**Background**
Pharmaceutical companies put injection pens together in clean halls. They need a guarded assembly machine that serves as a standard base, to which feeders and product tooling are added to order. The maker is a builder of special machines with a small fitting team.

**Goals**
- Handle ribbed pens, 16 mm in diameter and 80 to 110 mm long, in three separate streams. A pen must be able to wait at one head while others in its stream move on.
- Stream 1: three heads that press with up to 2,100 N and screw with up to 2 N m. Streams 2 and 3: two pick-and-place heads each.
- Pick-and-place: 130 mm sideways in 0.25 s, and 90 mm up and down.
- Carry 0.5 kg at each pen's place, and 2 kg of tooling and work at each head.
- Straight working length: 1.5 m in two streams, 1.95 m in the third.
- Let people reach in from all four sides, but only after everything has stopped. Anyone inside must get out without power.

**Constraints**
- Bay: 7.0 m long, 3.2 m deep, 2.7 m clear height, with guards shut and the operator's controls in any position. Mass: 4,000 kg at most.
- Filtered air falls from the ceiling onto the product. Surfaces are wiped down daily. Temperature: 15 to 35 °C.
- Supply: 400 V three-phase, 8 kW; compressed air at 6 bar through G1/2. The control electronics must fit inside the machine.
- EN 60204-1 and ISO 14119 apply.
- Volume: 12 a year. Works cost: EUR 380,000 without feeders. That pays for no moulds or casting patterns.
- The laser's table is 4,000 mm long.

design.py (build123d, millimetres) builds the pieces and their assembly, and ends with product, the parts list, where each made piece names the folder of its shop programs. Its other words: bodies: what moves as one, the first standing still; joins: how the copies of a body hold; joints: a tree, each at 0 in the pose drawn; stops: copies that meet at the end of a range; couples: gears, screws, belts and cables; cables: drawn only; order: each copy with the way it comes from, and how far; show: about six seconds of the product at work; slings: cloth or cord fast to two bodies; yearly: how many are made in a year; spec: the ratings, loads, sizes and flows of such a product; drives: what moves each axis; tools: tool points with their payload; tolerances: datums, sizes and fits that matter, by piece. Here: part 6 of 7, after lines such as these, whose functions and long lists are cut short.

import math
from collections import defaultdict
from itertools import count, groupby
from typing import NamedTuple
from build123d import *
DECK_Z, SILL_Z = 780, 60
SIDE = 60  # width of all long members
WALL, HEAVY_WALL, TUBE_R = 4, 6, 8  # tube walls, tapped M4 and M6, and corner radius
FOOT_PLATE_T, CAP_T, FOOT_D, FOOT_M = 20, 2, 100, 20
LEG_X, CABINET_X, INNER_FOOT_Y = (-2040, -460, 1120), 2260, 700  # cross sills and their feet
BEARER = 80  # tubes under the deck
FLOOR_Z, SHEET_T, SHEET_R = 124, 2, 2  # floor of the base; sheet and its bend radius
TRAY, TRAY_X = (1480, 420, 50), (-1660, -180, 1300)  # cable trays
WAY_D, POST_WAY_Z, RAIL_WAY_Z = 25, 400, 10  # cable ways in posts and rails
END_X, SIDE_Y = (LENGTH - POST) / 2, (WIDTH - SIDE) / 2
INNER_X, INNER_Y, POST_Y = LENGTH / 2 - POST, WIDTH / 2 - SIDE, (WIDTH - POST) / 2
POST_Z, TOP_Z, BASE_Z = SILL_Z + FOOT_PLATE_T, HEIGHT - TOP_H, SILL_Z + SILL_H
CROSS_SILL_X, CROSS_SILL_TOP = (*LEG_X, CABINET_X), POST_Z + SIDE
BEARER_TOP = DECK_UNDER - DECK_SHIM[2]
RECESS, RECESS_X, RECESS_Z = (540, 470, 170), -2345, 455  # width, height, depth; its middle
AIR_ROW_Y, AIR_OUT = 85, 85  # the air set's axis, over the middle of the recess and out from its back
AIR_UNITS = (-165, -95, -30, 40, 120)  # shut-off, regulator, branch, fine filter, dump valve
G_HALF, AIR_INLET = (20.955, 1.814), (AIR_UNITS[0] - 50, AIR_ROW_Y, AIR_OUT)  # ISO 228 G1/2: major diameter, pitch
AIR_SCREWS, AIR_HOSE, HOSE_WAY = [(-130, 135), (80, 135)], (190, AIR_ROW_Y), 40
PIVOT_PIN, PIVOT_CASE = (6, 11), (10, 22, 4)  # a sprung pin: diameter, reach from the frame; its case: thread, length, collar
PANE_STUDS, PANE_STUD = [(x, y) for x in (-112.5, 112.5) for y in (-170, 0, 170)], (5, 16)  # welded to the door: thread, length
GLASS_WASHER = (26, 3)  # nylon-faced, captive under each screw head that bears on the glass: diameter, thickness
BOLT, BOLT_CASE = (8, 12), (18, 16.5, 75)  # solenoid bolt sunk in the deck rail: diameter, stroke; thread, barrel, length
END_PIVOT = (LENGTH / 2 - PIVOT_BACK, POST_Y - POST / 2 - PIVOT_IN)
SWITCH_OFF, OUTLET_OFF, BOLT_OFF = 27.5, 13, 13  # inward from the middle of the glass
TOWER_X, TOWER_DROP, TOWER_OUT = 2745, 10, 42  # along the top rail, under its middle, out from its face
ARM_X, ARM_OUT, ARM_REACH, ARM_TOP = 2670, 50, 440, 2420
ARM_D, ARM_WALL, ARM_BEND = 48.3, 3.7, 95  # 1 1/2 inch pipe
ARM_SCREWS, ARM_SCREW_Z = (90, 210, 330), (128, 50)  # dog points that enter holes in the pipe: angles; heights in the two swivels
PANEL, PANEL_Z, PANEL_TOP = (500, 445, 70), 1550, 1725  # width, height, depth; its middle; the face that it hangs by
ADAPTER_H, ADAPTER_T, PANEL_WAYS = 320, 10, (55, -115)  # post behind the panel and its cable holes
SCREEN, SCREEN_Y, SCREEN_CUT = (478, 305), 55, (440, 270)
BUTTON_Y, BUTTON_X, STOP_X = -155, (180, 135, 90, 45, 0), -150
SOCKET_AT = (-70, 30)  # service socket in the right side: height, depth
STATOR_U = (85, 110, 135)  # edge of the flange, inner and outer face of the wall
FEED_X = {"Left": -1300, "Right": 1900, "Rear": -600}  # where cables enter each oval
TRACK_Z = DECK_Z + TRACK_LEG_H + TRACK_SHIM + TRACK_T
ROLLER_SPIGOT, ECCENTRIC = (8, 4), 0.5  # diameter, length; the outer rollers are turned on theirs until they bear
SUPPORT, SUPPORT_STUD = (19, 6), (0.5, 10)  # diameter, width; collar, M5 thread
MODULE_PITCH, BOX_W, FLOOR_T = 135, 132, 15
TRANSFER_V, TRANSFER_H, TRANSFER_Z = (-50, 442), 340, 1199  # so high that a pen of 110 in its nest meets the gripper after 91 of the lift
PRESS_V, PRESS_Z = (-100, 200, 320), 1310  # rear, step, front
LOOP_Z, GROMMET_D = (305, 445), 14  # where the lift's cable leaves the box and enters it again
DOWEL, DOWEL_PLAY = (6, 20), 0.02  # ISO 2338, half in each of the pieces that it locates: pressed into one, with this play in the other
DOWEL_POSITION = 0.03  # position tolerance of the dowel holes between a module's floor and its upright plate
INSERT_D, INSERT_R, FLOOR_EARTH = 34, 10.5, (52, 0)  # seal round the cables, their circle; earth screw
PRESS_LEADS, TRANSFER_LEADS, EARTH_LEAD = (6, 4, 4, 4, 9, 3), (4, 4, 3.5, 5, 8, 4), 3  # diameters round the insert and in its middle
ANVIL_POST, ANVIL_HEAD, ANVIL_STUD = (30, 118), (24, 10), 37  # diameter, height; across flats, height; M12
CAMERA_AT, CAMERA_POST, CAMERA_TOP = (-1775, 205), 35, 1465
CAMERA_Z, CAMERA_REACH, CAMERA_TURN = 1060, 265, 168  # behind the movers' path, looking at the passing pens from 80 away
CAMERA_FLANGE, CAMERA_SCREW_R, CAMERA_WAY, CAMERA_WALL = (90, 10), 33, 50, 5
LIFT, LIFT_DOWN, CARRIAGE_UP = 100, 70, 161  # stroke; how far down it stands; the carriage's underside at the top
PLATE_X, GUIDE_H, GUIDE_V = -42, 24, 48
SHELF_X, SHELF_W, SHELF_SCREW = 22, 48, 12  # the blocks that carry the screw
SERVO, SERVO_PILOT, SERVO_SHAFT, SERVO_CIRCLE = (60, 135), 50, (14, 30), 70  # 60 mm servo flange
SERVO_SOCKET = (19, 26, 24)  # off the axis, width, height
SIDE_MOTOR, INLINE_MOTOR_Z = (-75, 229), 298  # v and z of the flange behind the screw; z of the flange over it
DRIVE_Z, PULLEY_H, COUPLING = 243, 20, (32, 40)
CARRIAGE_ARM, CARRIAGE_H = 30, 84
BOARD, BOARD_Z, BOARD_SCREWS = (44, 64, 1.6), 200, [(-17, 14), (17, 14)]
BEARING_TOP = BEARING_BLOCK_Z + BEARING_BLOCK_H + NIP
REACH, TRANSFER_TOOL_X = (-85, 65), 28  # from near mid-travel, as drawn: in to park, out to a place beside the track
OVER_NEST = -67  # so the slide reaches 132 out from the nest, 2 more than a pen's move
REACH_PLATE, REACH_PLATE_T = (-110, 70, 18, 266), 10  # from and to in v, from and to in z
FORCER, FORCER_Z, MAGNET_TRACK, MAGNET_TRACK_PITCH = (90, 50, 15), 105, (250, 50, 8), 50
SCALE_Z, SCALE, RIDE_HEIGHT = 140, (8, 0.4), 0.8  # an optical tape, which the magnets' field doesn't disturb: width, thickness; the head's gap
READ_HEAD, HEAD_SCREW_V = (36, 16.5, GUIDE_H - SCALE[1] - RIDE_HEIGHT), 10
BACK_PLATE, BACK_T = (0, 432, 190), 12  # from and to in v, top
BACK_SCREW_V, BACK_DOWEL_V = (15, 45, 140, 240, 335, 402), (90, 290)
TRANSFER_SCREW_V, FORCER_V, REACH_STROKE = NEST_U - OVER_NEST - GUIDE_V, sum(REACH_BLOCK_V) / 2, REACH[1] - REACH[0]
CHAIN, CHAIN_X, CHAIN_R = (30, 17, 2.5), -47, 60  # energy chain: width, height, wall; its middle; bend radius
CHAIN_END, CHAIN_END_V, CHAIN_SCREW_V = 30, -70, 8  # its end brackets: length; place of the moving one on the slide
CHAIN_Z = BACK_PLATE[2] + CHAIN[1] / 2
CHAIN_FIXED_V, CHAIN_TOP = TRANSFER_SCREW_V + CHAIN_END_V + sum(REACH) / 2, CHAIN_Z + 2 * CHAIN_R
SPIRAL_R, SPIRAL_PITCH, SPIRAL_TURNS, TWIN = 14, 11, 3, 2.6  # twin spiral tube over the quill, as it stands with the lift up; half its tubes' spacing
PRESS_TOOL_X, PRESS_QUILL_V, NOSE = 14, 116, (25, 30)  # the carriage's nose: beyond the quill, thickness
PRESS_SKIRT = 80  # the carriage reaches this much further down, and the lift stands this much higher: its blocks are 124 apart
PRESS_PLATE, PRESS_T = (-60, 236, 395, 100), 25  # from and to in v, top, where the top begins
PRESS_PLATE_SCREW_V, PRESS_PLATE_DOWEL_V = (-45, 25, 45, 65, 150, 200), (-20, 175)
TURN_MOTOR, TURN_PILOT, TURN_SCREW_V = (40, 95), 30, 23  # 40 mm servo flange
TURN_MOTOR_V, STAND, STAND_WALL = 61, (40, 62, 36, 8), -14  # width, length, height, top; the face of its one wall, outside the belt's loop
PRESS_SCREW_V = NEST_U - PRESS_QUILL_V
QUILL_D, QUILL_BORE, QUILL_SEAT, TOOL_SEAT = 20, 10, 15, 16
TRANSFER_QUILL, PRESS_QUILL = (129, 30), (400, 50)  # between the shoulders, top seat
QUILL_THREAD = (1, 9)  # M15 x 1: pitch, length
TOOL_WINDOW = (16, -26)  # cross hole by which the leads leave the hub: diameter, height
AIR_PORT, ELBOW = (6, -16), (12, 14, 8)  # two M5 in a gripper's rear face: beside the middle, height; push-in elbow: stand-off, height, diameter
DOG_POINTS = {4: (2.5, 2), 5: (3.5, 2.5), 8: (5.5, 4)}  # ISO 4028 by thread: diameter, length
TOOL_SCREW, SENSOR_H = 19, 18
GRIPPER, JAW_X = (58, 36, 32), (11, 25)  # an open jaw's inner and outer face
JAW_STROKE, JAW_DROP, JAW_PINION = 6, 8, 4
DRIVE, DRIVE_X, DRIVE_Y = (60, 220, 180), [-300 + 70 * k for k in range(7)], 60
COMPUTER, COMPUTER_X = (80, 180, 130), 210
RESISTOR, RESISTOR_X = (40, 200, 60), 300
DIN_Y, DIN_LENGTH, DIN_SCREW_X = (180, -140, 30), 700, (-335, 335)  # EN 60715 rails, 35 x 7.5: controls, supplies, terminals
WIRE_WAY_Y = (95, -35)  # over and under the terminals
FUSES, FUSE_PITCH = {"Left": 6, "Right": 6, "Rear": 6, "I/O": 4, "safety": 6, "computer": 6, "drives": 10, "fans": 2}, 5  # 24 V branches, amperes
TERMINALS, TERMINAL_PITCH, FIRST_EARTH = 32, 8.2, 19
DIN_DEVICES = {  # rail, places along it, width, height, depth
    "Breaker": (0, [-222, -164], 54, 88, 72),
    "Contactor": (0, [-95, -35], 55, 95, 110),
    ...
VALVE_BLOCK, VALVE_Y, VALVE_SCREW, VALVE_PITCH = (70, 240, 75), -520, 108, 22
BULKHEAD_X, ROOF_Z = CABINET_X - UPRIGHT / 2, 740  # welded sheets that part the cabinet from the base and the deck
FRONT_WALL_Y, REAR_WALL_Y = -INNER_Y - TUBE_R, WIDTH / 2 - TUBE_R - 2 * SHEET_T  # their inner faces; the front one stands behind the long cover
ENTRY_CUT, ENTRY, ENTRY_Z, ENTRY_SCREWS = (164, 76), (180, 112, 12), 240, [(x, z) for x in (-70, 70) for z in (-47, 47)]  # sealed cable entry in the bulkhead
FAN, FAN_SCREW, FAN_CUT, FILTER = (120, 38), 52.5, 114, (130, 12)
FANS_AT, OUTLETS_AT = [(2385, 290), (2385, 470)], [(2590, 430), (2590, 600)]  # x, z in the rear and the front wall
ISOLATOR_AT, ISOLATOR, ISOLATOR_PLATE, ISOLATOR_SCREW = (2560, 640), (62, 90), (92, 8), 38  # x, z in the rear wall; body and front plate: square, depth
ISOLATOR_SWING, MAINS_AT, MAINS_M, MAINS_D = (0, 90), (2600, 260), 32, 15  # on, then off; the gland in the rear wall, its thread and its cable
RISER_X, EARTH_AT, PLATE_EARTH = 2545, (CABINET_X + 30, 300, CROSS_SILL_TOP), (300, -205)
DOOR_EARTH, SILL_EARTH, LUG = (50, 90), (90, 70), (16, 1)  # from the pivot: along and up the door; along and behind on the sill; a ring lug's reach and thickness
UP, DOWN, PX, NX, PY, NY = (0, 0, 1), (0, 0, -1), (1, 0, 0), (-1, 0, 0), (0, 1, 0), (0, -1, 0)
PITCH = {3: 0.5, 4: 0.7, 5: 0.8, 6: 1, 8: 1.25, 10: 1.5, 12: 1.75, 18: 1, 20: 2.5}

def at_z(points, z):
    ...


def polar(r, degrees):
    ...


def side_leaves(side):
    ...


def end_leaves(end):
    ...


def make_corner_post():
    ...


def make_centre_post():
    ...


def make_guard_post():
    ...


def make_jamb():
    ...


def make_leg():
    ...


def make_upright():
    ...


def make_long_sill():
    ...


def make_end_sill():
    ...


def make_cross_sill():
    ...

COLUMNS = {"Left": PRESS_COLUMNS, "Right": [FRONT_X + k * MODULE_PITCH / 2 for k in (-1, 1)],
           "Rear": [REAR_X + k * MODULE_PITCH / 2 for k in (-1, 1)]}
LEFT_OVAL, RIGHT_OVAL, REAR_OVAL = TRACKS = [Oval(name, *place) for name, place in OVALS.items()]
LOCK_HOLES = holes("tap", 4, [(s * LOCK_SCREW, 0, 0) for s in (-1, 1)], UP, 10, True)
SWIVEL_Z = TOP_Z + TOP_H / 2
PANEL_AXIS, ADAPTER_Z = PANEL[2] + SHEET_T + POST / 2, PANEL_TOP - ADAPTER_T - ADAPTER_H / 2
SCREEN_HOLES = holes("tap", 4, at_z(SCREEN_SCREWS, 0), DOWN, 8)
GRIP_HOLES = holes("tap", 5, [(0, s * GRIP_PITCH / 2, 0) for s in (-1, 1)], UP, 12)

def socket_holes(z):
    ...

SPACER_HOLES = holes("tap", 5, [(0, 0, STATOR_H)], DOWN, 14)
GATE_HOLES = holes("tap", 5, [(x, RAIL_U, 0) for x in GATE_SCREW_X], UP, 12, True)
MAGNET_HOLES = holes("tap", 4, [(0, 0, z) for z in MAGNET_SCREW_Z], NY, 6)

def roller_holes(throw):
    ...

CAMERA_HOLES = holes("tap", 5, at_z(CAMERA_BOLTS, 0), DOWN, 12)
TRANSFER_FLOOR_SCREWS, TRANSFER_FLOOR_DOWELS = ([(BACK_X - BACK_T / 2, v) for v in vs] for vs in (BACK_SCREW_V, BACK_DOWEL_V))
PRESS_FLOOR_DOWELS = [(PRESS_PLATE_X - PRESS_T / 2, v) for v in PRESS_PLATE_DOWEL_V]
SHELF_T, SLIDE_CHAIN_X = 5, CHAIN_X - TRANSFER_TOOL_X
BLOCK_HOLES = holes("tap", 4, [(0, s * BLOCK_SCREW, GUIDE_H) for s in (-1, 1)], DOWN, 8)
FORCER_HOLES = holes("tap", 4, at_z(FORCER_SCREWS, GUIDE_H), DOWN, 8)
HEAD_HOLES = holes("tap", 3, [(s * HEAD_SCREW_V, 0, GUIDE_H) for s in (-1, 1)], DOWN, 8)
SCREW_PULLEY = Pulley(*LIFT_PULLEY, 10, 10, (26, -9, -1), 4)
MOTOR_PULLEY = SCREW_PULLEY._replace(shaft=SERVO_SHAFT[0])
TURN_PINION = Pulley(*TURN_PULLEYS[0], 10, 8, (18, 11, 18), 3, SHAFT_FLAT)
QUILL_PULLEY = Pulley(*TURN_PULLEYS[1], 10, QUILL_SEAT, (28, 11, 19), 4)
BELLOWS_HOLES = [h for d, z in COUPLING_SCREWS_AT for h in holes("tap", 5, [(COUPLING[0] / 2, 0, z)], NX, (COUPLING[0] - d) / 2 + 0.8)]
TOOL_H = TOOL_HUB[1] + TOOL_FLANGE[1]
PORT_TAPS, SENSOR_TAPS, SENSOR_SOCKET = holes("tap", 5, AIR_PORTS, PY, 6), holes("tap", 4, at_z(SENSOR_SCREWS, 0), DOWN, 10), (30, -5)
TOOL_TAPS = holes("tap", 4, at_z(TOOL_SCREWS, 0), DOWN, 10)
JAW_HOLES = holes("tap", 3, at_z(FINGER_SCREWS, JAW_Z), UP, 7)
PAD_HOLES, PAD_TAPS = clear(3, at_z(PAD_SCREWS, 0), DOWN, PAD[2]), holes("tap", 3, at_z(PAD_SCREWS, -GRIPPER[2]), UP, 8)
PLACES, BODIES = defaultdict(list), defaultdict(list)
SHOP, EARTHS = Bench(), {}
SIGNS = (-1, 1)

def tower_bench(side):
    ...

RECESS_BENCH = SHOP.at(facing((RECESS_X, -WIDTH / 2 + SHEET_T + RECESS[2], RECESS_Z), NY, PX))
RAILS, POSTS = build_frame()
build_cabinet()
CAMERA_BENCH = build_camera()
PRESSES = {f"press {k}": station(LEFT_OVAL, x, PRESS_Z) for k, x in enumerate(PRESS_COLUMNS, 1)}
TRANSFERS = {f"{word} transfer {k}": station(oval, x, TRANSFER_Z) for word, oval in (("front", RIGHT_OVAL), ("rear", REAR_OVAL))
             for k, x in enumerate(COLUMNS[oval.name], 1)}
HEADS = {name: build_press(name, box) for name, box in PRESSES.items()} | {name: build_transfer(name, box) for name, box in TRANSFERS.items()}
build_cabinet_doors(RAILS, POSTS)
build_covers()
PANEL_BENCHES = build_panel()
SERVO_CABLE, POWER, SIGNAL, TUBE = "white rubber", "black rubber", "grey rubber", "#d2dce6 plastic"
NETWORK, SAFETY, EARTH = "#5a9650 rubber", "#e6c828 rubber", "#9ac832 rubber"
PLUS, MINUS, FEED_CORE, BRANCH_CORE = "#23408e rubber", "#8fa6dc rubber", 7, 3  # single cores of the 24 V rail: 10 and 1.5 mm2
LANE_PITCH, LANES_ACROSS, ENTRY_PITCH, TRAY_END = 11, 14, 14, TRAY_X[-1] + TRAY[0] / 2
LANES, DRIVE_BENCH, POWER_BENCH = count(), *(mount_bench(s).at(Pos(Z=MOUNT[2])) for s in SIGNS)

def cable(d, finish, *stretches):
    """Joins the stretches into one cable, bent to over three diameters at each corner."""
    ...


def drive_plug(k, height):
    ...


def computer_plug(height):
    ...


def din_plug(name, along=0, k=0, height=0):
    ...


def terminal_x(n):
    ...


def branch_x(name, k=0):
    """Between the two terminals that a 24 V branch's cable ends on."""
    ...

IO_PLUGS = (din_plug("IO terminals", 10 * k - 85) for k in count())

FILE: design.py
def to_cabinet(start, plug):
    """From a point under the deck into the next free lane of the tray, through the bulkhead's cable entry, and up to a plug."""
    k, (x, y, _) = next(LANES), start
    row, place = divmod(k, LANES_ACROSS)
    lane_y, lane_z = (place - (LANES_ACROSS - 1) / 2) * LANE_PITCH, CROSS_SILL_TOP + 8 + row * LANE_PITCH
    entry_z, riser = ENTRY_Z + (row - 1.5) * ENTRY_PITCH, RISER_X + 2 * k
    return SHOP.via((x, y, 320), (min(x + 150, TRAY_END - 100), lane_y, lane_z), (TRAY_END, lane_y, lane_z), (BULKHEAD_X - 80, lane_y, entry_z),
                    (riser, lane_y, entry_z), (riser, plug[1], entry_z), (riser, *plug[1:]), plug)


def down_column(box, slot, end):
    """Through one of six places in a module's column; end: the way on from under the deck."""
    x, v = polar(INSERT_R, 60 * slot)
    return box.via((x, v, FLOOR_T + 30)) + end(box.point((x, v, 0)))


def from_lug(bench, straight):
    return bench.via((LUG[0], 0, 2.6), (LUG[0] + straight, 0, 2.6))


def plugged(plug):
    return lambda start: to_cabinet(start, plug)


def valve_port(block_x, valve, port):
    x, y = block_x + 15 * port, VALVE_Y + VALVE_PITCH * (valve - 3.5)
    return lambda start: SHOP.via((*start[:2], 430), (x, y, 330), (x, y, CROSS_SILL_TOP + VALVE_BLOCK[2]))


def from_tool(shoulder, start, place):
    """From a socket beside the tool, in through the flange's window, to a place in the quill's bore."""
    z = TOOL_WINDOW[1] - 4
    return shoulder.via(start, (*start[:2], z), (*place, z))


def elbow_socket(side, sensing):
    return side * AIR_PORT[0], -GRIPPER[1] / 2 - ELBOW[0], AIR_PORT[1] + ELBOW[1] - 8 - TOOL_H - SENSOR_H * sensing


def wire_press(k, box, unit, lift, shoulder):
    socket_x, socket_z = PRESS_TOOL_X - SERVO_SOCKET[0], PRESS_SKIRT + INLINE_MOTOR_Z + SERVO[1] + SERVO_SOCKET[2] / 2
    arch, carriage_z = socket_z + 35, PRESS_SKIRT + CARRIAGE_UP - LIFT_DOWN
    loop = [(0, v, z, 65) for v, z in ((PRESS_V[0] - 85, LOOP_Z[1]), (PRESS_V[0] - 85, LOOP_Z[0]))]
    cable(9, SERVO_CABLE, box.via((socket_x, PRESS_SCREW_V - SERVO_SOCKET[1] / 2, socket_z), (socket_x, 90, socket_z), (socket_x, -10, LOOP_Z[1]),
                                  (0, -50, LOOP_Z[1]), *loop, (0, -40, LOOP_Z[0]), (-5, -9, 200)),
          down_column(box, 4, plugged(drive_plug(k, -65))))
    socket = CARRIAGE_H + STAND[2] + TURN_MOTOR[1] + 14
    cable(6, POWER, lift.via((0, TURN_MOTOR_V, socket), (0, TURN_MOTOR_V, socket + 20), (38, TURN_MOTOR_V, socket + 60),
                             (38, TURN_MOTOR_V, socket + 130, 55)),
          box.via((52, 70, carriage_z + socket + 130, 55), (52, 70, 150)), down_column(box, 0, plugged(drive_plug(k, 65))))
    cable(4, SIGNAL, unit.via((SHELF_X + 4, -BOARD[0] / 2, BOARD_Z), (SHELF_X + 4, -100, BOARD_Z), (SHELF_X + 4, -100, 60)),
          down_column(box, 1, plugged(next(IO_PLUGS))))
    leads = [(4, TUBE, elbow_socket(s, True), (2.1 * s, -1), slot, valve_port(LEG_X[0], k, s)) for s, slot in zip(SIGNS, (3, 2))]
    leads.append((3, SIGNAL, (0, SENSOR_SOCKET[0], SENSOR_SOCKET[1] - TOOL_H), (0, 2.6), 5, plugged(next(IO_PLUGS))))
    for d, finish, start, (x, v), slot, end in leads:
        cable(d, finish, from_tool(shoulder, start, (x, v)),
              lift.via((x, PRESS_QUILL_V + v, CARRIAGE_H + 60), (x, PRESS_QUILL_V + v, arch - carriage_z + 2 * v, 90)),
              box.via((PRESS_TOOL_X + 2 * x, 35 - 2 * v, arch + 2 * v, 90), (PRESS_TOOL_X + 2 * x, 35 - 2 * v, 150)), down_column(box, slot, end))


def wire_transfer(k, box, unit, lift, shoulder):
    bend_v, lead_z = CHAIN_FIXED_V + (CHAIN_END + REACH_STROKE / 2 - sum(REACH) / 2) / 2 + 5, CHAIN_Z + 17

    def chain(across, out):
        """Round the energy chain, in the lane that lies so far across from its middle and out from its centre line."""
        r = CHAIN_R + out
        return (unit.via((SLIDE_CHAIN_X + across, bend_v + r - TRANSFER_SCREW_V, CHAIN_TOP + out, r))
                + box.via((CHAIN_X + across, bend_v + r, CHAIN_Z - out, r)))

    def way_down(across, out, slot, end):
        rear = [(CHAIN_X + across, TRANSFER_V[0] + 16 + out, z) for z in (CHAIN_Z - out, 130)]
        return chain(across, out) + box.via(*rear) + down_column(box, slot, end)

    def riser(x, v, across, out, z=lead_z, top=lead_z + 47):
        """Behind the slide, and over the chain's lower run into its lane."""
        return unit.via((x, v, z), *[(SLIDE_CHAIN_X + across, v, height) for height in (top, CHAIN_TOP + out)])

    for s in SIGNS:
        across = s * (CHAIN[0] - CHAIN[2]) / 2
        cable(CHAIN[2], POWER, unit.via((SLIDE_CHAIN_X + across, CHAIN_END_V + CHAIN_END / 2, CHAIN_TOP)), chain(across, 0),
              box.via((CHAIN_X + across, CHAIN_FIXED_V + CHAIN_END / 2, CHAIN_Z)))
    v, z = SIDE_MOTOR[0] - SERVO_SOCKET[0] - 9, SIDE_MOTOR[1] - SERVO[1] - SERVO_SOCKET[2] / 2
    cable(8, SERVO_CABLE, unit.via((0, v, z), (0, v - 30, z)), riser(0, v - 30, -8, 0), way_down(-8, 0, 4, plugged(drive_plug(k, -65))))
    behind = PLATE_X - REACH_PLATE_T - 6
    for d, finish, length, z, back, out, slot, plug in ((5, POWER, FORCER[0], FORCER_Z, 11, 2, 3, 65), (3.5, NETWORK, READ_HEAD[0], SCALE_Z, 6, -TWIN, 2, 45)):
        v = REACH_PLATE[0] - back
        cable(d, finish, unit.via((behind, FORCER_V - length / 2, z), (behind, v, z)), riser(behind + 8, v, -1, out),
              way_down(-1, out, slot, plugged(drive_plug(k, plug))))
    x, over = SHELF_X + 4, REACH_PLATE[3] + 14
    cable(4, SIGNAL, unit.via((x, -BOARD[0] / 2, BOARD_Z), (x, -37, BOARD_Z), (x, -37, over)), riser(x, REACH_PLATE[0] - 3, 4.5, 0, over, over),
          way_down(4.5, 0, 1, plugged(next(IO_PLUGS))))
    for s, slot in zip(SIGNS, (0, 5)):
        top, quarters, turn_v = CHAIN_TOP + s * TWIN, 4 * SPIRAL_TURNS, REACH_PLATE[0] + 4
        spiral = [(x, GUIDE_V + v, top - (quarters - 1 - n) * SPIRAL_PITCH / 4) for n in range(quarters)
                  for x, v in [polar(SPIRAL_R * math.sqrt(2) + 4 * (n == 0), 225 + 90 * n)]]
        cable(4, TUBE, from_tool(shoulder, elbow_socket(s, False), (2.1 * s, -1)), lift.via((2.1 * s, GUIDE_V - 1, CARRIAGE_H + 8)),
              unit.via(*spiral, (-SPIRAL_R, turn_v, top), (SLIDE_CHAIN_X + 9.5, turn_v, top)),
              way_down(9.5, s * TWIN, slot, valve_port(LEG_X[2], k - len(PRESSES), s)))


def wire_track(k, oval):
    top, feed = SHOP.at(Pos(oval.x, oval.y, TRACK_Z)), FEED_X[oval.name] - oval.x
    for d, finish, z, x, plug in ((10, POWER, 50, feed - 9, din_plug("Track supply", k=k, height=28)),
                                  (6, NETWORK, 70, feed + 1, computer_plug(-60 + 12 * k)),
                                  (6, SIGNAL, 30, feed + 9, din_plug("Terminal row", branch_x(oval.name)))):
        u = STATOR_U[1] - d / 2
        ring_main = [(s * (oval.half + u), t * u, z, u) for s, t in ((-1, 1), (-1, -1), (1, -1), (1, 1))]
        cable(d, finish, top.via((x + 20, u, z), *ring_main[::-1], (x, u, z), (x, 0, z)), to_cabinet(top.point((x, 0, 0)), plug))


def down_post(end, side, dx, dy, z):
    """From a height in a long top rail down a corner post and out into the base."""
    x, y, way_z = end * END_X + dx, side * SIDE_Y + dy, POST_WAY_Z + dy
    return SHOP.via((x, y, z), (x, y, way_z), (x, side * (INNER_Y - 100), way_z))


def from_post(side, plug):
    return SHOP.via((END_X - 130, side * (INNER_Y - 180), plug[2]), (END_X - 200, *plug[1:]), plug)


def wire_guard():
    z = SWIVEL_Z + RAIL_WAY_Z
    chain = side_leaves(1)[::-1] + end_leaves(-1)[::-1] + side_leaves(-1) + end_leaves(1)
    spots = [Vector(leaf.outlet(z)) for leaf in chain]
    post = Vector(END_PIVOT[0] - OUTLET_OFF, SIDE_Y - OUTLET_OFF, z)

    def drop(at, toward):
        at += (toward - at).normalized() * 2.6
        return SHOP.via((at.X, at.Y, TOP_Z), tuple(at))

    for a, b in zip(spots, spots[1:]):
        corner = [Vector(math.copysign(post.X, a.X), math.copysign(post.Y, a.Y), z)] * (min(abs(a.X - b.X), abs(a.Y - b.Y)) > 1)
        cable(5, SAFETY, drop(a, (corner or [b])[0]), SHOP.via(*map(tuple, corner)), drop(b, (corner or [a])[0])[::-1])
    cable(5, SAFETY, drop(spots[0], post), SHOP.via((END_X - 100, post.Y, z)), down_post(1, 1, -5, -5, z),
          from_post(1, din_plug("Safety controller", 30)))
    cable(5, SAFETY, drop(spots[-1], post), down_post(1, 1, post.X - END_X, 0, z), from_post(1, din_plug("Safety controller", 20)))
    for s in SIGNS:
        lead = tower_bench(s).via((0, 0, 0)) + down_post(s, s, s * (TOWER_X - END_X), 4 * s, SWIVEL_Z - TOWER_DROP)
        cable(5, SIGNAL, lead, from_post(1, next(IO_PLUGS)) if s > 0 else to_cabinet((TRAY_X[0] - TRAY[0] / 2 - 100, -TRAY[1], 0), next(IO_PLUGS)))


def wire_bolts():
    """From bolt to bolt under the bearers: one chain round the base, and one inside the cabinet."""
    z = BEARER_TOP - BEARER - 15

    def tail(leaf, toward):
        beside = (Vector(*toward[:2]) - Vector(leaf.bolt())).normalized() * 3
        return SHOP.via(*(tuple(Vector(p) + beside) for p in (leaf.bolt(DECK_Z - BOLT_CASE[2]), leaf.bolt(z), leaf.bolt(z, 80))))

    base, cabinet = side_leaves(1)[::-1] + end_leaves(-1)[::-1] + side_leaves(-1), end_leaves(1)
    for chain in (base, cabinet):
        for a, b in zip(chain, chain[1:]):
            cable(5, SAFETY, tail(a, b.bolt()), tail(b, a.bolt())[::-1])
    cable(5, SAFETY, tail(base[-1], (END_X, base[-1].bolt()[1]))[:2], to_cabinet(base[-1].bolt(z, 250), din_plug("Safety controller", -5)))
    plug = din_plug("Safety controller", 38)
    cable(5, SAFETY, tail(cabinet[-1], plug), SHOP.via((RISER_X, plug[1], z), (RISER_X, *plug[1:]), plug))


def wire_panel(wall, arm, face):
    (upper, lower), top = PANEL_WAYS, ARM_TOP - SWIVEL_Z
    leads = [(8, NETWORK, 5.2, [], (upper, 50), computer_plug(55)),
             (6, SAFETY, -2, [(STOP_X + 9, BUTTON_Y, 35)], (lower, 35), din_plug("Safety controller", -30)),
             (4, SAFETY, -7.2, [(BUTTON_X[0], BUTTON_Y, z) for z in (42, 57)], (lower, 57), din_plug("Safety controller", -38))]  # the reset
    for d, finish, x, start, (way, z), plug in leads:
        cable(d, finish, face.via(*start, (-x, way, z), (-x, way, PANEL_AXIS)), arm.via((x, -ARM_REACH, top, ARM_BEND), (x, 0, top, ARM_BEND)),
              wall.via((x, 0, 0), (x, ARM_OUT + SIDE / 2 + 4 - x, 0)), down_post(1, -1, 0, -x, SWIVEL_Z), from_post(-1, plug))
    for x in BUTTON_X[1:]:
        cable(4, SIGNAL, face.via((x, SCREEN_Y - SCREEN_CUT[1] / 2 + 3, 22), (x, BUTTON_Y + 9, 22)))
    cable(4, NETWORK, face.via((22 - PANEL[0] / 2, *SOCKET_AT), (3 - SCREEN_CUT[0] / 2, *SOCKET_AT)))


def wire_air():
    (hose_x, hose_y), y, z = AIR_HOSE, VALVE_Y - 80, CROSS_SILL_TOP + 22
    left, right, half = LEG_X[0], LEG_X[2], VALVE_BLOCK[0] / 2
    cable(12, TUBE, RECESS_BENCH.via((hose_x, hose_y, SHEET_T + AIR_OUT - 15)),
          SHOP.via((RECESS_X + hose_x, y, RECESS_Z + hose_y), (RECESS_X + hose_x, y, z), (left - half, y, z)))
    cable(12, TUBE, SHOP.via((left + half, y, z), (right - half, y, z)))
    solenoid, outside = (AIR_UNITS[-1] + 25, hose_y + 40), (hose_x, hose_y + 13, -110)
    cable(4, SAFETY, RECESS_BENCH.via((*solenoid, SHEET_T + AIR_OUT - 25), (*solenoid, 44), (*outside[:2], 24), outside),
          to_cabinet(RECESS_BENCH.point(outside), din_plug("Safety controller", -15)))
    for x in (left, right):
        at = (x + half + 60, VALVE_Y + 80)
        cable(6, SIGNAL, SHOP.via((x + half, at[1], z), (*at, z)), to_cabinet((*at, z), next(IO_PLUGS)))


def wire_cabinet():
    def terminal(name, k, along, way_y, out):
        row, xs, _, h, _ = DIN_DEVICES[name]
        return POWER_BENCH.via((xs[k] + along, DIN_Y[row] + math.copysign(h / 2, way_y - DIN_Y[row]), out), (xs[k] + along, way_y, out))

    def link(d, finish, a, b, out):
        way_y = WIRE_WAY_Y[any(DIN_DEVICES[name][0] == 1 for name, *_ in (a, b))]
        cable(d, finish, terminal(*a, way_y, out), terminal(*b, way_y, out)[::-1])

    links = [  # diameter, look, and each end as device, which of them, place along it
        (8, POWER, ("Breaker", 0, 15), ("Mains filter", 0, -15)),
        (8, POWER, ("Mains filter", 0, 20), ("Contactor", 0, -15)),
        (8, POWER, ("Contactor", 0, 5), ("Contactor", 1, 5)),
        (6, POWER, ("Contactor", 1, -15), ("Track supply", 0, 0)),
        (6, POWER, ("Track supply", 0, 30), ("Track supply", 1, -30)),
        (6, POWER, ("Track supply", 1, 30), ("Track supply", 2, -30)),
        (6, POWER, ("Breaker", 1, 10), ("Control supply", 0, -20)),
        (6, SIGNAL, ("Terminal row", 0, branch_x("safety")), ("Safety controller", 0, 30)),
        (6, SIGNAL, ("Terminal row", 0, branch_x("I/O")), ("IO terminals", 0, 0)),
        (4, SAFETY, ("Safety controller", 0, -30), ("Contactor", 0, 20)),
        (4, SAFETY, ("Safety controller", 0, -15), ("Contactor", 1, 20)),
        (4, NETWORK, ("Safety controller", 0, 15), ("IO terminals", 0, -40)),
    ]
    for k, ends in enumerate(links):
        link(*ends, 14 + k % 3 * 9)
    link(FEED_CORE, PLUS, ("Control supply", 0, 45), ("Fuse module", 0, -10), 70)
    link(FEED_CORE, MINUS, ("Control supply", 0, 10), ("Terminal row", 0, terminal_x(0)), 30)
    link(BRANCH_CORE, MINUS, ("Control supply", 0, 25), ("Fuse module", 0, 10), 55)  # for the module's own electronics
    for k, name in enumerate(FUSES):
        outlet = (k - (len(FUSES) - 1) / 2) * FUSE_PITCH
        link(BRANCH_CORE, PLUS, ("Fuse module", 0, outlet), ("Terminal row", 0, branch_x(name) - TERMINAL_PITCH / 2), 10 + 3.5 * k)
    (x, z), (body, depth), outside = ISOLATOR_AT, ISOLATOR, REAR_WALL_Y + SHEET_T
    y = outside - 65
    cable(MAINS_D, POWER, SHOP.via((MAINS_AT[0], outside + 32, MAINS_AT[1]), (MAINS_AT[0], y, MAINS_AT[1]), (MAINS_AT[0], y, 380), (x, y, 500),
                                   (x, y, z - body / 2)))
    for k, s in enumerate((1, -1)):
        plug = din_plug("Breaker", k=k, height=15)
        cable(8, POWER, SHOP.via((x + 12 * s, outside - depth, plug[2]), (x + 12 * s, *plug[1:]), plug))
    last = len(DRIVE_X) - 1
    across_plates = [(8, POWER, din_plug("Contactor", k=1), drive_plug(last, -40)),
                     (5, SAFETY, din_plug("Safety controller", 5), drive_plug(last, 78)),
                     (6, SIGNAL, din_plug("Terminal row", branch_x("computer")), computer_plug(35)),
                     (6, SIGNAL, din_plug("Terminal row", branch_x("drives")), drive_plug(last, 55)),
                     (6, NETWORK, din_plug("IO terminals", -85, height=15), computer_plug(45))]
    for k, (d, finish, a, b) in enumerate(across_plates):
        x = RISER_X - 35 + 7 * k
        cable(d, finish, SHOP.via(a, (x, *a[1:]), (x, *b[1:]), b))
    for k, (x, middle) in enumerate(FANS_AT):
        plug, y, z, beside = din_plug("Terminal row", branch_x("fans", k)), REAR_WALL_Y - FAN[1] + 10, middle - 45, x + FAN[0] / 2 + 20 + 7 * k
        cable(4, SIGNAL, SHOP.via((x + FAN[0] / 2, y, z), (beside, y, z), (beside, plug[1], z), (beside, *plug[1:]), plug))
    tops = [(x, DRIVE[1] / 2) for x in DRIVE_X]
    for d, finish, out, (x, half) in ((6, POWER, 45, (RESISTOR_X, RESISTOR[1] / 2)), (5, NETWORK, 100, (COMPUTER_X, COMPUTER[1] / 2))):  # bus links from drive to drive
        for (a, a_top), (b, b_top) in zip(tops, tops[1:] + [(x, half)]):
            over = DRIVE_Y + a_top + 28
            cable(d, finish, DRIVE_BENCH.via((a + 8, DRIVE_Y + a_top, out), (a + 8, over, out), (b - 8, over, out), (b - 8, DRIVE_Y + b_top, out)))
    for (a, top), (b, _) in zip(tops, tops[1:]):  # 24 V and safe torque off
        cable(5, SAFETY, DRIVE_BENCH.via(*[(x, DRIVE_Y + top + up, 150) for x, up in ((a + 8, 0), (a + 8, 28), (b - 8, 28), (b - 8, 0))]))


def wire_earths():
    clamps = (din_plug("Terminal row", terminal_x(n)) for n in range(FIRST_EARTH, TERMINALS))
    (x, z), plug = MAINS_AT, next(clamps)
    cable(5, EARTH, SHOP.via((x, REAR_WALL_Y - 10, z - 5), (x, plug[1], z - 5), (x, *plug[1:]), plug))
    for k, name in enumerate(("frame", "Drive plate", "Power plate")):
        plug, x = next(clamps), RISER_X - 60 + 7 * k
        start = from_lug(EARTHS[name], 30)
        _, y, z = start[-1][1]
        cable(5, EARTH, start[: 1 if name == "frame" else 2], SHOP.via((x, y, z), *[(x, plug[1], z)] * (abs(plug[1] - y) > 40), (x, *plug[1:]), plug))
    for name, box in (PRESSES | TRANSFERS).items():
        x, v = FLOOR_EARTH[0], FLOOR_EARTH[1] - LUG[0] - 14
        cable(EARTH_LEAD, EARTH, from_lug(EARTHS[name], 14), box.via((x, v, 55), (0, 0, 55)), to_cabinet(box.point((0, 0, 0)), next(clamps)))
    for sill, door in (ends for name, ends in EARTHS.items() if name.startswith("cabinet door")):
        cable(4, EARTH, from_lug(sill, 45), sill.via((LUG[0] + 45, 0, 45)), from_lug(door, 32)[::-1])


for number, (head, benches) in enumerate(HEADS.items()):
    (wire_press if head in PRESSES else wire_transfer)(number, (PRESSES | TRANSFERS)[head], *benches)
for number, track in enumerate(TRACKS):
    wire_track(number, track)
cable(6, NETWORK, CAMERA_BENCH.via((CAMERA_REACH - 60, 0, 2 - CAMERA_WAY), (0, 0, 2 - CAMERA_WAY)), to_cabinet((*CAMERA_AT, 0), computer_plug(-24)))
wire_guard()
wire_bolts()
wire_panel(*PANEL_BENCHES)
wire_air()
wire_cabinet()
wire_earths()


# ---------------------------------------------------------------- parts list
STAINLESS, ALUMINIUM, EXTRUDED = "stainless steel 304", "aluminium 6061-T6", "aluminium 6063-T6"
FRAME_LOOK = "#8a9098 stainless steel"
COVER_LOOK = "#a09d94 stainless steel"
SHEET_LOOK = "#a6a7a8 stainless steel"
DECK_LOOK = "#dcdcda stainless steel"
BRIGHT, ANODISED = "stainless steel", "aluminium"


def made(material, finish, *names):
    return {name: {"folder": name.lower().replace(" ", "_"), "material": material, "finish": finish} for name in names}


def thread(d, start, end, male=False, pitch=None):
    return {"male": male, "d": d, "pitch": pitch or PITCH[d], "from": list(start), "to": list(end)}


def taps(pattern):
    return [thread(h.size, h.at, Vector(h.at) + Vector(h.along) * h.depth) for h in pattern if h.kind == "tap"]


def bought(what, finish, grams, threads=(), material=None):
    return {"bought": what, "finish": finish, "grams": grams, **({"threads": list(threads)} if threads else {}),
            **({"material": material} if material else {})}

def stud(d, z0, z1, pitch=None):
    return [thread(d, (0, 0, z0), (0, 0, z1), True, pitch)]


def bored(d, height, pitch):
    return [thread(d, (0, 0, 0), (0, 0, height), False, pitch)]


STANDARDS = {"Screw": "ISO4762", "Sunk screw": "ISO10642", "Button screw": "ISO7380", "Hex screw": "ISO4017", "Set screw": "ISO4026"}
TOWER = "signal tower 70, four LED tiers, 24 V 4 W"
LOCK = "quarter-turn cam lock with detent"
SPRUNG_PIVOT = "retractable sprung pivot pin 6 in an M10 case, stainless"
GUARD_LOCK = "coded guard lock, spring to lock and solenoid to release, 1000 N, two channels, 24 V 5 W, with key release and detent escape lever"  # ISO 14119
SHOT_BOLT = "solenoid bolt actuator M18 x 1, power to lock and spring to release, 1000 N across, with position contact, 24 V 5 W"
AIR = "air preparation set G1/2, 6 bar, with detent shut-off knob and 24 V 2 W dump valve"
WALL_SWIVEL = "support arm wall joint for 48 tube, torque hinge with friction brake"
PANEL_SWIVEL = "support arm swivel joint for 48 tube, torque hinge with friction brake"
LIFT_SERVO = "AC servo motor 60, 400 W 1.27 N m, absolute encoder, 24 V spring-applied brake"
TURN_SERVO = "AC servo motor 40, 100 W 0.32 N m, absolute encoder"
BALL_SCREW = "ball screw 16 x 10 with flange nut, ends machined"
GRIPPER_UNIT = "parallel gripper cylinder, double-acting, rack and pinion, 6 mm a jaw, 60 N"
TOUCH, STOP = "touch panel PC 19 inch, 24 V 35 W", "emergency stop button 22 mm, two normally closed contacts, 24 V"
MAIN_SWITCH = "enclosed main isolator switch 400 V 40 A, detent handle for three padlocks, IP65"
DIN_UNITS = {  # what it is, grams
    "Breaker": ("circuit breaker, three poles, 400 V 16 A", 380),
    "Contactor": ("safety contactor 400 V 32 A, coil 24 V", 600),
    "Safety controller": ("safety controller 24 V, two channels, with timed outputs, monitored reset and EtherCAT", 450),
    "IO terminals": ("EtherCAT I/O terminals 24 V", 900),
    "Mains filter": ("mains filter 400 V 36 A", 1500),
    "Track supply": ("power supply 400 V to 48 V 20 A", 1900),
    "Control supply": ("power supply 400 V to 24 V 40 A", 1900),
    "Fuse module": ("electronic fuse module 24 V 40 A, feed for 10 mm2, eight channels of 2 to 10 A", 200),
    "Terminal row": ("row of 32 terminal blocks 57 A for 0.5 to 10 mm2, 13 of them earth terminals, with 0 V bridge", 600),
}

PIECES = {
    **made(STAINLESS, FRAME_LOOK, "Corner post", "Centre post", "Guard post", "Jamb", "Leg", "Upright", "Long sill", "End sill", "Cross sill",
           "Left end deck rail", "Right end deck rail", "Bearer", "Front top rail", "Rear top rail", "End top rail", "Swivel pad", "Leaf stop",
           "Swing stop", "Foot plate", "Centre foot plate", "Cover strip", "Door stop"),
    **made(STAINLESS, COVER_LOOK, "Deck rail", "Rear deck rail", "Long cover", "Short cover", "Rear cover", "Recess cover"),
    **made(STAINLESS, "#66696a stainless steel", "Recess liner"),
    **made(STAINLESS, DECK_LOOK, "Left deck skin", "Middle deck skin", "Right deck skin"),
    **made(STAINLESS, SHEET_LOOK, "End panel", "Left floor", "Middle floor", "Right floor", "Cabinet floor", "Cable tray", "Head back",
           "Left cabinet door", "Right cabinet door", "Panel housing", "Panel back", "Panel boss", "Panel adapter", "Adapter plate", "Adapter cap",
           "Transfer hood", "Rear hood", "Rear lid", "Front hood", "Head hood", "Head lid", "Press hatch", "Front wall", "Rear wall", "Bulkhead",
           "Cabinet roof"),
    **made(STAINLESS, BRIGHT, "Left oval cover", "Right oval cover", "Rear oval cover", "End cover", "Track leg", "Pedestal", "Short column",
           "Tall column", "Column flange", "Tall column flange", "Camera post", "Camera flange", "Panel arm", "Transfer quill", "Press quill", "Bearing cap",
           "Anvil post", "Press pad", "Stop arm", "Keeper", "Pane frame", "Slot rim"),
    **made(ALUMINIUM, ANODISED, "Left deck plate", "Middle deck plate", "Right deck plate", "Left track plate", "Right track plate",
           "Rear track plate", "Mover plate", "Magnet bracket", "Transfer floor", "Press floor", "Back plate", "Reach plate", "Press plate",
           "Foot bracket", "Bearing block", "Motor plate", "Transfer carriage", "Press carriage", "Turn motor stand", "Tool flange", "Finger",
           "Camera arm", "Gusset", "Press rib", "Gland post", "Reach stop", "Reach dog", "Transfer lid"),
    **made(EXTRUDED, ANODISED, "Stile", "Pull"),
    **made("galvanised steel DX51D", "zinc steel", "Drive plate", "Power plate"),
    **made("PC", "clear", "Cabinet pane"),
    **made("PA12", "dark grey plastic", "Belt guard", "Drip tray"),
    **made("FR4", "green plastic", "Sensor board"),
    "Green nest": {"folder": "nest", "material": "acetal (POM)", "finish": "#c2dc96 plastic"},
    "Blue nest": {"folder": "nest", "material": "acetal (POM)", "finish": "#5cbede plastic"},
    **{name: {"bought": f"{STANDARDS[kind]} {size}", "finish": BRIGHT} for name in PLACES
       for kind, _, size in [name.rpartition(" ")] if kind in STANDARDS},
    **{f"Dog screw M{m}x{length}": bought(f"dog point set screw M{m} x {length}, stainless", BRIGHT, grams, stud(m, 0, DOG_POINTS[m][1] - length))
       for m, length, grams in ((4, 8, 0.6), (5, 12, 1.4), (8, 16, 4.8))},
    **{f"Nut M{m}": {"bought": f"ISO4032 M{m}", "finish": BRIGHT} for m in (3, 4, 5, 6)},
    "Clinch nut": {"bought": "CLINCH M4", "finish": BRIGHT},
    "Foot nut": {"bought": "ISO4035 M20", "finish": BRIGHT},
    "Anvil nut": {"bought": "ISO4035 M12", "finish": BRIGHT},
    "Rail pin": {"bought": "ISO2338 6x12"},
    "Locating pin": {"bought": "ISO2338 6x20"},
    "Glass screw M6x25": bought("button screw M6 x 25 with captive nylon-faced washer 26, stainless", BRIGHT, 15, stud(6, -GLASS_WASHER[1], -25)),
    "Security screw M5x16": bought("one-way security button screw M5 x 16, stainless", BRIGHT, 3, stud(5, 0, -16)),
    "Dowel": {"bought": "ISO2338 4x12"},
    "Bumper": {"bought": "FOOT 8x3"},
    "Curve bumper": {"bought": "FOOT 10x5"},
    "Flag magnet": {"bought": "MAGNET 6x3"},
    "Lower bearing inner": {"bought": "BEARING 6000"},
    "Lower bearing outer": {"bought": "BEARING 6000"},
    "Circlip": bought("circlip DIN 471 10 x 1", "blackened steel", 0.4) | {"flexible": True},
    "Levelling foot": bought("hygienic levelling foot M20, pad 100, 20 kN", BRIGHT, 1000, stud(FOOT_M, 36, 105)),
    "Wide glass": bought("toughened glass 8 mm, cut and drilled, wide leaf", "clear", 22200, material="glass"),
    "Narrow glass": bought("toughened glass 8 mm, cut and drilled, narrow leaf", "clear", 18300, material="glass"),
    "End glass": bought("toughened glass 8 mm, cut and drilled, end leaf", "clear", 19800, material="glass"),
    "Glass gasket": bought("glazing channel for 8 mm glass, cut to length", "grey rubber", 265, material="rubber EPDM"),
    "Glass sleeve": bought("casting resin for glass fixings", "white plastic", 2),
    "Pull pad": bought("nylon glazing strip 28 x 1, cut to length and punched", "grey plastic", 40, material="PA6"),
    "Swing pad": bought("self-adhesive buffer pad 30 x 14 x 5", "grey rubber", 2.5, material="rubber EPDM"),
    "Pivot bush": bought("flanged plain bush 12 x 14, stainless with PTFE lining", BRIGHT, 6),
    "Pivot screw": bought("shoulder screw 12 x 10, M10, stainless", BRIGHT, 35, stud(10, -10, -26)),
    "Upper pivot screw": bought("shoulder screw 12 x 25, M10, stainless", BRIGHT, 48, stud(10, -25, -41)),
    "Pivot shim": bought("pack of shim rings 12 x 18, 3 thick, stainless", BRIGHT, 3),
    "Pivot case": bought(SPRUNG_PIVOT, BRIGHT, 12, stud(PIVOT_CASE[0], 0, -PIVOT_CASE[1])),
    "Cabinet pivot": bought(SPRUNG_PIVOT, BRIGHT, 4),
    "Pane stud": bought("flanged weld stud M5 x 16, stainless", BRIGHT, 3, stud(PANE_STUD[0], 1, PANE_STUD[1])),
    "Pivot washer": bought("polymer thrust washer 6 x 14 x 1", "grey plastic", 0.2, material="acetal (POM)"),
    "Door seal": bought("self-adhesive hollow door seal 6 x 9, cut to length", "dark grey rubber", 70, material="rubber EPDM"),
    "Deck seal": bought("hygienic silicone sealant", "#c8c8c6 rubber", 750, material="silicone"),
    "Deck shim": bought("pack of machine levelling shims 64 x 100, 4 thick, stainless", BRIGHT, 200),
    "Leg shim": bought("laminated peel shim ring 9 x 25, 2 thick, stainless", BRIGHT, 7),
    "Pedestal shim": bought("laminated peel shim ring 44.5 x 60, 2 thick, stainless", BRIGHT, 20),
    **{f"{kind} hood seal": bought(f"closed-cell foam tape 15 wide, cut to the {kind.lower()} floor", "dark grey rubber", 5, material="foam")
       for kind in ("Press", "Transfer")},
    "Hatch seal": bought("closed-cell foam gasket, self-adhesive, cut to shape", "dark grey rubber", 10, material="foam"),
    "Hole plug": bought("hole plug 20", "#8c9096 plastic", 1, material="LDPE"),
    "Grommet": bought("split cable grommet 9 x 14 for a wall of 15", "white rubber", 3, material="rubber EPDM"),
    "Camera grommet": bought("cable grommet sleeve 10 x 14", "white rubber", 1, material="rubber EPDM"),
    "Cable bush": bought("snap-in cable bushing 21 x 25", "black plastic", 2, material="LDPE"),
    "Hose bush": bought("snap-in cable bushing 36 x 40", "black plastic", 2, material="LDPE"),
    **{f"{kind} insert": bought(f"split strain-relief grommet 34, seven holes, for {kind.lower()} leads", "grey rubber", 13, material="rubber EPDM")
       for kind in ("Press", "Transfer")},
    **{f"{kind} liner": bought(f"polyamide tube 10 x 9, cut to the {kind.lower()} quill", "white plastic", grams, material="PA12")
       for kind, grams in (("Press", 6), ("Transfer", 4))},
    "Rail cap": bought("ribbed tube end plug 100 x 60", "#8a9098 rubber", 27, material="TPE"),
    "Earth stud": bought("flanged weld stud M6 x 10, stainless", BRIGHT, 3, stud(6, 1, 10)),
    **{f"Earth lug M{m}": bought(f"crimp ring terminal M{m}, tinned copper", BRIGHT, 2, material="copper") for m in (4, 6)},
    **{f"Lock washer M{m}": bought(f"toothed lock washer DIN 6798 M{m}, stainless", BRIGHT, grams) for m, grams in ((4, 0.15), (6, 0.3))},
    "Anvil": bought("adjustable rest pad M12, hardened and ground stainless", BRIGHT, 70, stud(12, -ANVIL_HEAD[1], -ANVIL_HEAD[1] - ANVIL_STUD)),
    "Screw key": bought("parallel key DIN 6885 A 3 x 3 x 12", "steel", 1),
    "Post plug": bought("tube end plug 35", "white rubber", 10, material="silicone"),
    **{name: bought(GUARD_LOCK, "#9a9c9e plastic", 340) for name in ("Door switch", "Mirrored door switch")},
    "Lock release": bought(GUARD_LOCK, "#c83228 plastic", 25),
    "Bolt case": bought(SHOT_BOLT, BRIGHT, 70, stud(BOLT_CASE[0], 0, -HEAVY_WALL)),
    "Leaf bolt": bought(SHOT_BOLT, BRIGHT, 36),
    "Switch target": bought("coded straight tongue for guard lock, stainless", BRIGHT, 48),
    "Lock case": bought(LOCK, BRIGHT, 120, taps(LOCK_HOLES)),
    "Lock cam": bought(LOCK, BRIGHT, 45),
    "Tower base": bought(TOWER, "#7d8186 plastic", 160),
    "Tower cap": bought(TOWER, "#8a8a8a plastic", 30),
    "Blue lamp": bought(TOWER, "#4aa3dc plastic", 80),
    "Green lamp": bought(TOWER, "#3cbe3c plastic", 80),
    "Amber lamp": bought(TOWER, "#f2e23c plastic", 80),
    "Red lamp": bought(TOWER, "#dc4032 plastic", 80),
    "Air set": bought(AIR, "white paint", 3600, [thread(G_HALF[0], AIR_INLET, Vector(AIR_INLET) + Vector(14, 0, 0), pitch=G_HALF[1])]),
    "Air knob": bought(AIR, "#14566e plastic", 40),
    "Valve block": bought("valve terminal, eight 5/2 valves, 24 V 8 W, with silencers", "#b4b8bc plastic", 1400),
    "Wall swivel": bought(WALL_SWIVEL, BRIGHT, 3200),
    "Wall swivel sleeve": bought(WALL_SWIVEL, BRIGHT, 1300, taps(socket_holes(ARM_SCREW_Z[0]))),
    "Panel swivel": bought(PANEL_SWIVEL, BRIGHT, 750),
    "Panel swivel sleeve": bought(PANEL_SWIVEL, BRIGHT, 800, taps(socket_holes(ARM_SCREW_Z[1]))),
    "Touch panel": bought(TOUCH, "black plastic", 4800, taps(SCREEN_HOLES)),
    "Touch glass": bought(TOUCH, "#92918b plastic", 560),
    **{f"{name} button": bought(f"push button 22 mm, {name.lower()}, 24 V", look, 35, stud(22, 0, 16, 1))
       for name, look in (("Teal", "#2c8c8c plastic"), ("White", "#d8d8d8 plastic"), ("Red", "#b4503c plastic"), ("Black", "black plastic"))},
    "Stop collar": bought(STOP, "#f5c828 plastic", 70, stud(22, 0, 16, 1)),
    "Stop head": bought(STOP, "#dc3214 plastic", 20),
    "Service socket": bought("network service socket 22 mm with cap", "black plastic", 25, stud(22, 0, 16, 1)),
    "Button nut": bought("ring nut M22 x 1", "black plastic", 4, bored(22, 6, 1)),
    "Panel grip": bought("bar handle 110, stainless", BRIGHT, 270, taps(GRIP_HOLES)),
    "Straight stator": bought("linear motor track module, straight 250, 48 V coils and 24 V logic, with coil drivers, Hall position sensors and hardened wear strip",
                              "#a8a8a4 paint", 4500),
    "Curved stator": bought("linear motor track module, 180 degrees with lead-ins, 48 V coils and 24 V logic, with coil drivers, Hall position sensors and hardened wear strip",
                            "#a8a8a4 paint", 12000),
    "Short rail": bought("double-edged vee rail, hardened stainless, 1375, slotted", BRIGHT, 3300),
    "Long rail": bought("double-edged vee rail, hardened stainless, 1875, slotted", BRIGHT, 4500),
    "Rail gate": bought("double-edged vee rail, hardened stainless, 125, tapped from below", BRIGHT, 300, taps(GATE_HOLES)),
    "Curved rail": bought("double-edged vee rail, hardened stainless, 180 degrees R188", BRIGHT, 1850),
    "Cover spacer": bought("hexagon spacer M5 x 95, male-female, stainless", BRIGHT, 62, taps(SPACER_HOLES) + stud(5, 0, -10)),
    "Roller": bought("sealed vee track roller 30 with centric spigot, stainless, dry-running tyre", BRIGHT, 55, taps(roller_holes(0))),
    "Eccentric roller": bought("sealed vee track roller 30 with eccentric spigot, stainless, dry-running tyre", BRIGHT, 55, taps(roller_holes(ECCENTRIC))),
    "Support roller": bought("sealed stud track roller 19 x 6, M5, hardened stainless, crowned", BRIGHT, 14, stud(5, 0, -SUPPORT_STUD[1])),
    "Magnet plate": bought("linear motor magnet plate with position magnet, encapsulated", BRIGHT, 105, taps(MAGNET_HOLES)),
    "Camera": bought("smart camera with ring light, 24 V 8 W", "#8e8e88 paint", 900, taps(CAMERA_HOLES)),
    "Lift rail": bought("profile guide rail size 15 x 200", "steel", 250),
    "Press rail": bought("profile guide rail size 15 x 280", "steel", 350),
    "Reach rail": bought("profile guide rail size 15 x 320", "steel", 400),
    "Chain end": bought("end bracket of energy chain 30 x 17, R60", "black plastic", 6, material="PA6-GF30"),
    "Guide block": bought("linear ball guide block size 15, short", "steel", 90, taps(BLOCK_HOLES)),
    "Magnet track": bought("linear motor magnet track 250", "steel", 760),
    "Forcer": bought("iron-core linear motor forcer, 100 N continuous, 3 A", "black plastic", 450, taps(FORCER_HOLES)),
    "Scale": bought("absolute optical tape scale, stainless, self-adhesive", BRIGHT, 3),
    "Read head": bought("absolute optical linear encoder read head, 5 V", "#b4b8bc paint", 20, taps(HEAD_HOLES)),
    "Buffer": bought("polyurethane stop buffer 20 x 30 with M5 stud", "black plastic", 15, stud(5, 0, -8)),
    "Stop ring": bought("polyurethane stop ring 28 x 18 x 8", "black plastic", 4, material="TPU"),
    "Ball screw": bought(BALL_SCREW, "steel", 320, stud(12, BEARING_TOP, DRIVE_Z - 1, 1)),
    "Ball nut": bought(BALL_SCREW, "steel", 230),
    "Screw bearing inner": bought("angular-contact ball bearing pair 7001 DB, sealed", "steel", 16),
    "Screw bearing outer": bought("angular-contact ball bearing pair 7001 DB, sealed", "steel", 28),
    "Quill bearing inner": bought("angular-contact ball bearing pair 71902 DB, sealed", "steel", 12),
    "Quill bearing outer": bought("angular-contact ball bearing pair 71902 DB, sealed", "steel", 19),
    "Screw lock nut": bought("self-locking slotted bearing nut M12 x 1", "blackened steel", 15, bored(12, 8, 1)),
    "Quill lock nut": bought("self-locking slotted bearing nut M15 x 1", "blackened steel", 13, bored(QUILL_SEAT, 6, 1)),
    "Lift servo": bought(LIFT_SERVO, "black paint", 1350),
    "Lift rotor": bought(LIFT_SERVO, "steel", 380),
    "Turn servo": bought(TURN_SERVO, "black paint", 400),
    "Turn rotor": bought(TURN_SERVO, "steel", 110),
    "Screw pulley": bought("timing pulley HTD 5M, 20 teeth, bore 10 with keyway", ANODISED, 28, taps(SCREW_PULLEY.holes)),
    "Motor pulley": bought("timing pulley HTD 5M, 20 teeth, bore 14 with keyway", ANODISED, 24, taps(MOTOR_PULLEY.holes)),
    "Turn pinion": bought("timing pulley HTD 3M, 16 teeth, bore 8", ANODISED, 7, taps(TURN_PINION.holes)),
    "Quill pulley": bought("timing pulley HTD 3M, 48 teeth, bore 15", ANODISED, 58, taps(QUILL_PULLEY.holes)),
    "Lift belt": bought("toothed belt HTD 250-5M-9", "black rubber", 8, material="rubber"),
    "Turn belt": bought("toothed belt HTD 210-3M-9", "black rubber", 5, material="rubber"),
    "Coupling": bought("bellows coupling 32, bores 10 and 14 with keyways", ANODISED, 65, taps(BELLOWS_HOLES)),
    "Quill bush": bought("two-bolt flanged polymer bush 20 x 23 with wiper", "white plastic", 13, material="acetal (POM)"),
    "Quill wiper": bought("rod wiper seal 20 x 28 x 4", "black rubber", 1.3, material="rubber NBR"),
    **{f"{end} bellows": bought("pleated way cover 58 x 20 of coated cloth, 11 folds, self-adhesive cuffs", "black rubber", 6, material="cloth")
       for end in ("Rear", "Front")},
    "Force sensor": bought("ring force sensor 2.5 kN, 24 V", BRIGHT, 220, taps(SENSOR_TAPS)),
    "Gripper": bought(GRIPPER_UNIT, "dark grey paint", 170, taps(TOOL_TAPS + PAD_TAPS + PORT_TAPS)),
    "Air elbow": bought("push-in elbow M5 for 4 mm tube", BRIGHT, 4, stud(5, 0, -4)),
    "Jaw": bought(GRIPPER_UNIT, "steel", 30, taps(JAW_HOLES)),
    "Jaw pinion": bought(GRIPPER_UNIT, "steel", 4),
    "Servo drive": bought("two-axis servo drive 400 V, 2 x 3 A, 9 A peak, with brake outputs and safe torque off", "dark grey plastic", 2600),
    "Motion computer": bought("motion computer 24 V 60 W, EtherCAT", "#b4b8bc paint", 1800),
    "Braking resistor": bought("braking resistor 47 ohm 300 W with thermal switch", ANODISED, 900),
    "DIN rail": bought("mounting rail EN 60715, 35 x 7.5 x 700", "zinc steel", 250),
    **{name: bought(what + ", DIN rail clip", "#c8cacc plastic", grams) for name, (what, grams) in DIN_UNITS.items()},
    "Fan": bought("axial fan 120 x 38 with finger guard, 24 V 6 W", "black plastic", 250),
    "Filter": bought("louvred filter grille with mat for a fan of 120, IP54", "#c8cacc plastic", 110),
    "Isolator": bought(MAIN_SWITCH, "#f5c828 plastic", 420),
    "Isolator handle": bought(MAIN_SWITCH, "#dc3214 plastic", 45),
    "Cable entry": bought("split cable entry frame with sealing inserts, IP54", "grey rubber", 260, material="TPE"),
    "Mains inlet": bought("cable gland M32 x 1.5 with strain relief, for 15 mm cable", "black plastic", 35, stud(MAINS_M, 0, -12, 1.5)),
    "Inlet nut": bought("lock nut M32 x 1.5", BRIGHT, 15, bored(MAINS_M, 6, 1.5)),
}
PIECES["Press quill"]["threads"] = stud(QUILL_SEAT, PRESS_QUILL[1] - QUILL_THREAD[1], PRESS_QUILL[1], QUILL_THREAD[0])


def dowel_pair(mouths, along):
    """Two dowel holes in close position, from the face on which the piece seats and from each other."""
    bores = [list(Vector(p) + Vector(along) * DOWEL[1] / 4) for p in mouths]
    face = Vector(mouths[0]) + (Vector(mouths[1]) - Vector(mouths[0])).normalized() * DOWEL[0]
    return {"datums": [list(face), *bores], "features": [{"at": p, "size": "H7", "position": DOWEL_POSITION} for p in bores]}


TOLERANCES = {
    "Transfer floor": dowel_pair(at_z(TRANSFER_FLOOR_DOWELS, FLOOR_T), DOWN),
    "Press floor": dowel_pair(at_z(PRESS_FLOOR_DOWELS, FLOOR_T), DOWN),
    "Back plate": dowel_pair([(v, FLOOR_T, -BACK_T / 2) for v in BACK_DOWEL_V], PY),
    "Press plate": dowel_pair([(v, FLOOR_T, -PRESS_T / 2) for v in PRESS_PLATE_DOWEL_V], PY),
}


# ---------------------------------------------------------------- a working cycle: reach in, grip, screw down, lift, carry out, index the movers, put down, park, return
# Feeders and the handover between the ovals are tooled to order
def together(heads, **moves):
    return {f"{name} {axis}": value for name in heads for axis, value in moves.items()}


def shuttles(**moves):
    return {f"{oval.lower()} mover {k + 1}": value for oval, value in moves.items() for k in range(len(COLUMNS[oval]))}


SHOW = [
    {"move": together(TRANSFERS, reach=OVER_NEST), "seconds": 0.4},
    {"move": together(HEADS, lift=LIFT_DOWN - LIFT), "seconds": 0.5},
    {"move": together(HEADS, grip=JAW_STROKE), "seconds": 0.3},
    {"move": together(PRESSES, turn=180) | together(TRANSFERS, lift=LIFT_DOWN), "seconds": 0.7},
    {"move": together(PRESSES, lift=LIFT_DOWN, grip=0) | together(TRANSFERS, reach=REACH[1]), "seconds": 0.5},
    {"move": shuttles(Left=1200, Right=-750, Rear=-1200) | {"right mover 3": -800, "curve mover": 80} | together(PRESSES, turn=-180)
     | together(TRANSFERS, lift=LIFT_DOWN - LIFT), "seconds": 1.3},
    {"move": together(TRANSFERS, grip=0), "seconds": 0.2},
    {"move": together(TRANSFERS, lift=LIFT_DOWN), "seconds": 0.3},
    {"move": shuttles(Left=0, Right=0, Rear=0) | {"right mover 3": 0, "curve mover": 0} | together(PRESSES, turn=0)
     | together(TRANSFERS, reach=REACH[0]), "seconds": 1.3},
    {"move": together(TRANSFERS, reach=0), "seconds": 0.4},
    {"move": together(HEADS, lift=0), "seconds": 0.5},
]


def copies(piece, shape):
    return [place * shape for place in PLACES[piece]]


if __name__ == "__main__":
    assembly = Compound(children=[
        *copies("Corner post", make_corner_post()),  # Corner post
        *copies("Centre post", make_centre_post()),  # Centre post
        *copies("Guard post", make_guard_post()),  # Guard post
        *copies("Jamb", make_jamb()),  # Jamb
        *copies("Leg", make_leg()),  # Leg
        *copies("Upright", make_upright()),  # Upright
        *copies("Long sill", make_long_sill()),  # Long sill
        *copies("End sill", make_end_sill()),  # End sill
        *copies("Cross sill", make_cross_sill()),  # Cross sill
